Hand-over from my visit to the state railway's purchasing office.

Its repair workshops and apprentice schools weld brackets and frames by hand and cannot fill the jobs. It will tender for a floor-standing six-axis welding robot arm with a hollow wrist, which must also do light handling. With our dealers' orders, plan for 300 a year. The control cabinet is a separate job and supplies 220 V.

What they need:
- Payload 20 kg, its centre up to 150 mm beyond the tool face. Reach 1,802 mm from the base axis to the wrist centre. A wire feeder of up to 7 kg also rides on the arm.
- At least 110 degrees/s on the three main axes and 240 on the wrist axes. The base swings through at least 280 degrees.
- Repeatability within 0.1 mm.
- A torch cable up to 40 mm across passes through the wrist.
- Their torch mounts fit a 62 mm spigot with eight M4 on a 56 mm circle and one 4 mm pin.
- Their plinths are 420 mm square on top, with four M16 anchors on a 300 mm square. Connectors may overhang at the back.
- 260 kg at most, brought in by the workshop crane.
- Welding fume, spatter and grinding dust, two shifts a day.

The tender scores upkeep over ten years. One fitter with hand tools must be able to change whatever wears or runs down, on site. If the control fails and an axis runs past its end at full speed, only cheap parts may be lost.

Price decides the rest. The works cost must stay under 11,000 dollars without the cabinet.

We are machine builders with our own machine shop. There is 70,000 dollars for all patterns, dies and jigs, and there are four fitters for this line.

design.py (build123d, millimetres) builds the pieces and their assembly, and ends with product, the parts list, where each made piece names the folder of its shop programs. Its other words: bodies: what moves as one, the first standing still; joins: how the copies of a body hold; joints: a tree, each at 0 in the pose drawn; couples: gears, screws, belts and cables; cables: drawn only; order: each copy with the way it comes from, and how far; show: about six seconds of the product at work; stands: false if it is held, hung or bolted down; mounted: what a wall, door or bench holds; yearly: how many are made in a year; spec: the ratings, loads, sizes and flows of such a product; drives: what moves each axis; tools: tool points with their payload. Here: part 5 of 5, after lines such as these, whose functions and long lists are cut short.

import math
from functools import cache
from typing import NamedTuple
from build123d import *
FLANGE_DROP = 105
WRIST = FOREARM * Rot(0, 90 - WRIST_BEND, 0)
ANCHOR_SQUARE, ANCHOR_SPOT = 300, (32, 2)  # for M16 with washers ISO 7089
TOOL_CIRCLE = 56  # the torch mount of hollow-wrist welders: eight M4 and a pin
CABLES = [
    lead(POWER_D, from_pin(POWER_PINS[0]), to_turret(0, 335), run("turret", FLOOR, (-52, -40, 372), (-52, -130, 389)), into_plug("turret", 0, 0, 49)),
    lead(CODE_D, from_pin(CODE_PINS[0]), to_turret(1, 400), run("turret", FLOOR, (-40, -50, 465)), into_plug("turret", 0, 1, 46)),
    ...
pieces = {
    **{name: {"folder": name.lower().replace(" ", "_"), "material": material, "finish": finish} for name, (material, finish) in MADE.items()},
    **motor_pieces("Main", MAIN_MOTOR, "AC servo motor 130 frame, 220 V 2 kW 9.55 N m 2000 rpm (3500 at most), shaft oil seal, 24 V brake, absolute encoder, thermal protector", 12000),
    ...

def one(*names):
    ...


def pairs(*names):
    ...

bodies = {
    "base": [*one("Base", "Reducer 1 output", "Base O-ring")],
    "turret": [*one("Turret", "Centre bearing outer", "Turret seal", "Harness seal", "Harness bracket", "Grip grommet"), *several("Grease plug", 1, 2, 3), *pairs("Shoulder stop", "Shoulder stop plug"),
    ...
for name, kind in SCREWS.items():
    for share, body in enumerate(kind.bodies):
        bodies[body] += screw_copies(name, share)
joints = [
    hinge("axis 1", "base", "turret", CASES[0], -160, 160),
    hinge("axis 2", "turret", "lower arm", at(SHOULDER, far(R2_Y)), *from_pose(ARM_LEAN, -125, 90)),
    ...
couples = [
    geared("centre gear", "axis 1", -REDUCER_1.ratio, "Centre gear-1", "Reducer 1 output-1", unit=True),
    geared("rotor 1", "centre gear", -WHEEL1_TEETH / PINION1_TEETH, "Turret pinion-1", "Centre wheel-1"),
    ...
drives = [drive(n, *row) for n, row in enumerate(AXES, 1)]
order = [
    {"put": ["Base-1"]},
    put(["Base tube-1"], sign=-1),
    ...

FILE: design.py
product = {
    "name": "Six-axis hollow-wrist welding robot, 20 kg, 1802 mm",
    "yearly": 300,
    "pieces": pieces,
    "bodies": bodies,
    "joins": [[*pair, "press"] for pair in (
        one("Base tube", "Base"), one("Neck tube", "Neck"), one("Wrist tube", "Tool flange"), one("Ring gear", "Reducer 6 input"), one("Turret seal", "Turret"), one("Wrist seal", "Wrist body"),
        *((f"Stand-off-{k}", "Battery hatch-1") for k in (1, 2, 3, 4)), one("Cable bush", "Elbow housing"), one("Grip bush", "Elbow housing"), one("Harness seal", "Turret"), one("Blind bush", "Elbow cap"), ("Blind bush-2", "Forearm-1"),
        one("Large dowel", "Base"), ("Large dowel-2", "Lower arm-1"), ("Large dowel-3", "Lower arm-1"), one("Neck dowel", "Neck"), one("Small dowel", "Wrist body"), ("Small dowel-2", "Tool flange-1"),
        one("Centre bearing inner", "Centre gear"), one("Centre bearing outer", "Turret"), one("Cross seal", "Reducer 5 output"), ("Neck dowel-2", "Neck-1"),
        *((ring_copy, "Cross shaft-1") for ring_copy in pairs("Cross bearing inner")), one("Mitre gear", "Cross shaft"), ("Mitre gear-2", "Pinion shaft-1"), one("Pinion bearing inner", "Pinion shaft"), one("Tail bearing inner", "Pinion shaft"), ("Torch conduit-1", "Blind bush-2"),
        ("Arm sleeve-1", "Grommet-2"), *zip(pairs("Shoulder stop plug", "Elbow stop plug"), pairs("Shoulder stop", "Elbow stop")))]
    + [["Cable tie-1", "Loop cup-1", "tie"], ["Cable tie-2", "Neck tube-1", "tie"], ["Cover seal-1", "Wrist cover-1", "glue"]],  # the seal is self-adhesive
    "joints": joints,
    "couples": couples,
    "drives": drives,
    "tools": [{"on": "Tool flange-1", "at": list((WRIST * Pos(0, 0, -FLANGE_DROP)).position), "payload_kg": 20}],
    "cables": CABLES,
    "order": order,
    "show": [
        {"move": {"axis 1": -50, "axis 2": -50, "axis 3": -15, "axis 5": 25}, "seconds": 1.2},
        {"move": {"axis 1": -35, "axis 2": -70, "axis 3": -5, "axis 4": -35, "axis 5": 40, "axis 6": -90}, "seconds": 0.8},
        {"move": {"axis 1": 35, "axis 4": 35, "axis 6": 90}, "seconds": 2, "steady": True},
        {"move": {"axis 1": 60, "axis 2": -20, "axis 3": 30, "axis 4": 100, "axis 5": 120, "axis 6": 280}, "seconds": 1.1},
        {"move": {f"axis {n}": 0 for n in range(1, 7)}, "seconds": 1.2},
    ],
    "stands": False,
    "mounted": ["Base-1"],
    "spec": {
        "grams": 230000,
        "volts": 220,
        "loads": [{"on": "Tool flange-1", "newtons": 200, "way": [0, 0, -1]}],
        "mates": [["Base-1", f"holes {ANCHOR_SQUARE}"], ["Tool flange-1", f"PCD {TOOL_CIRCLE}"]],
    },
}
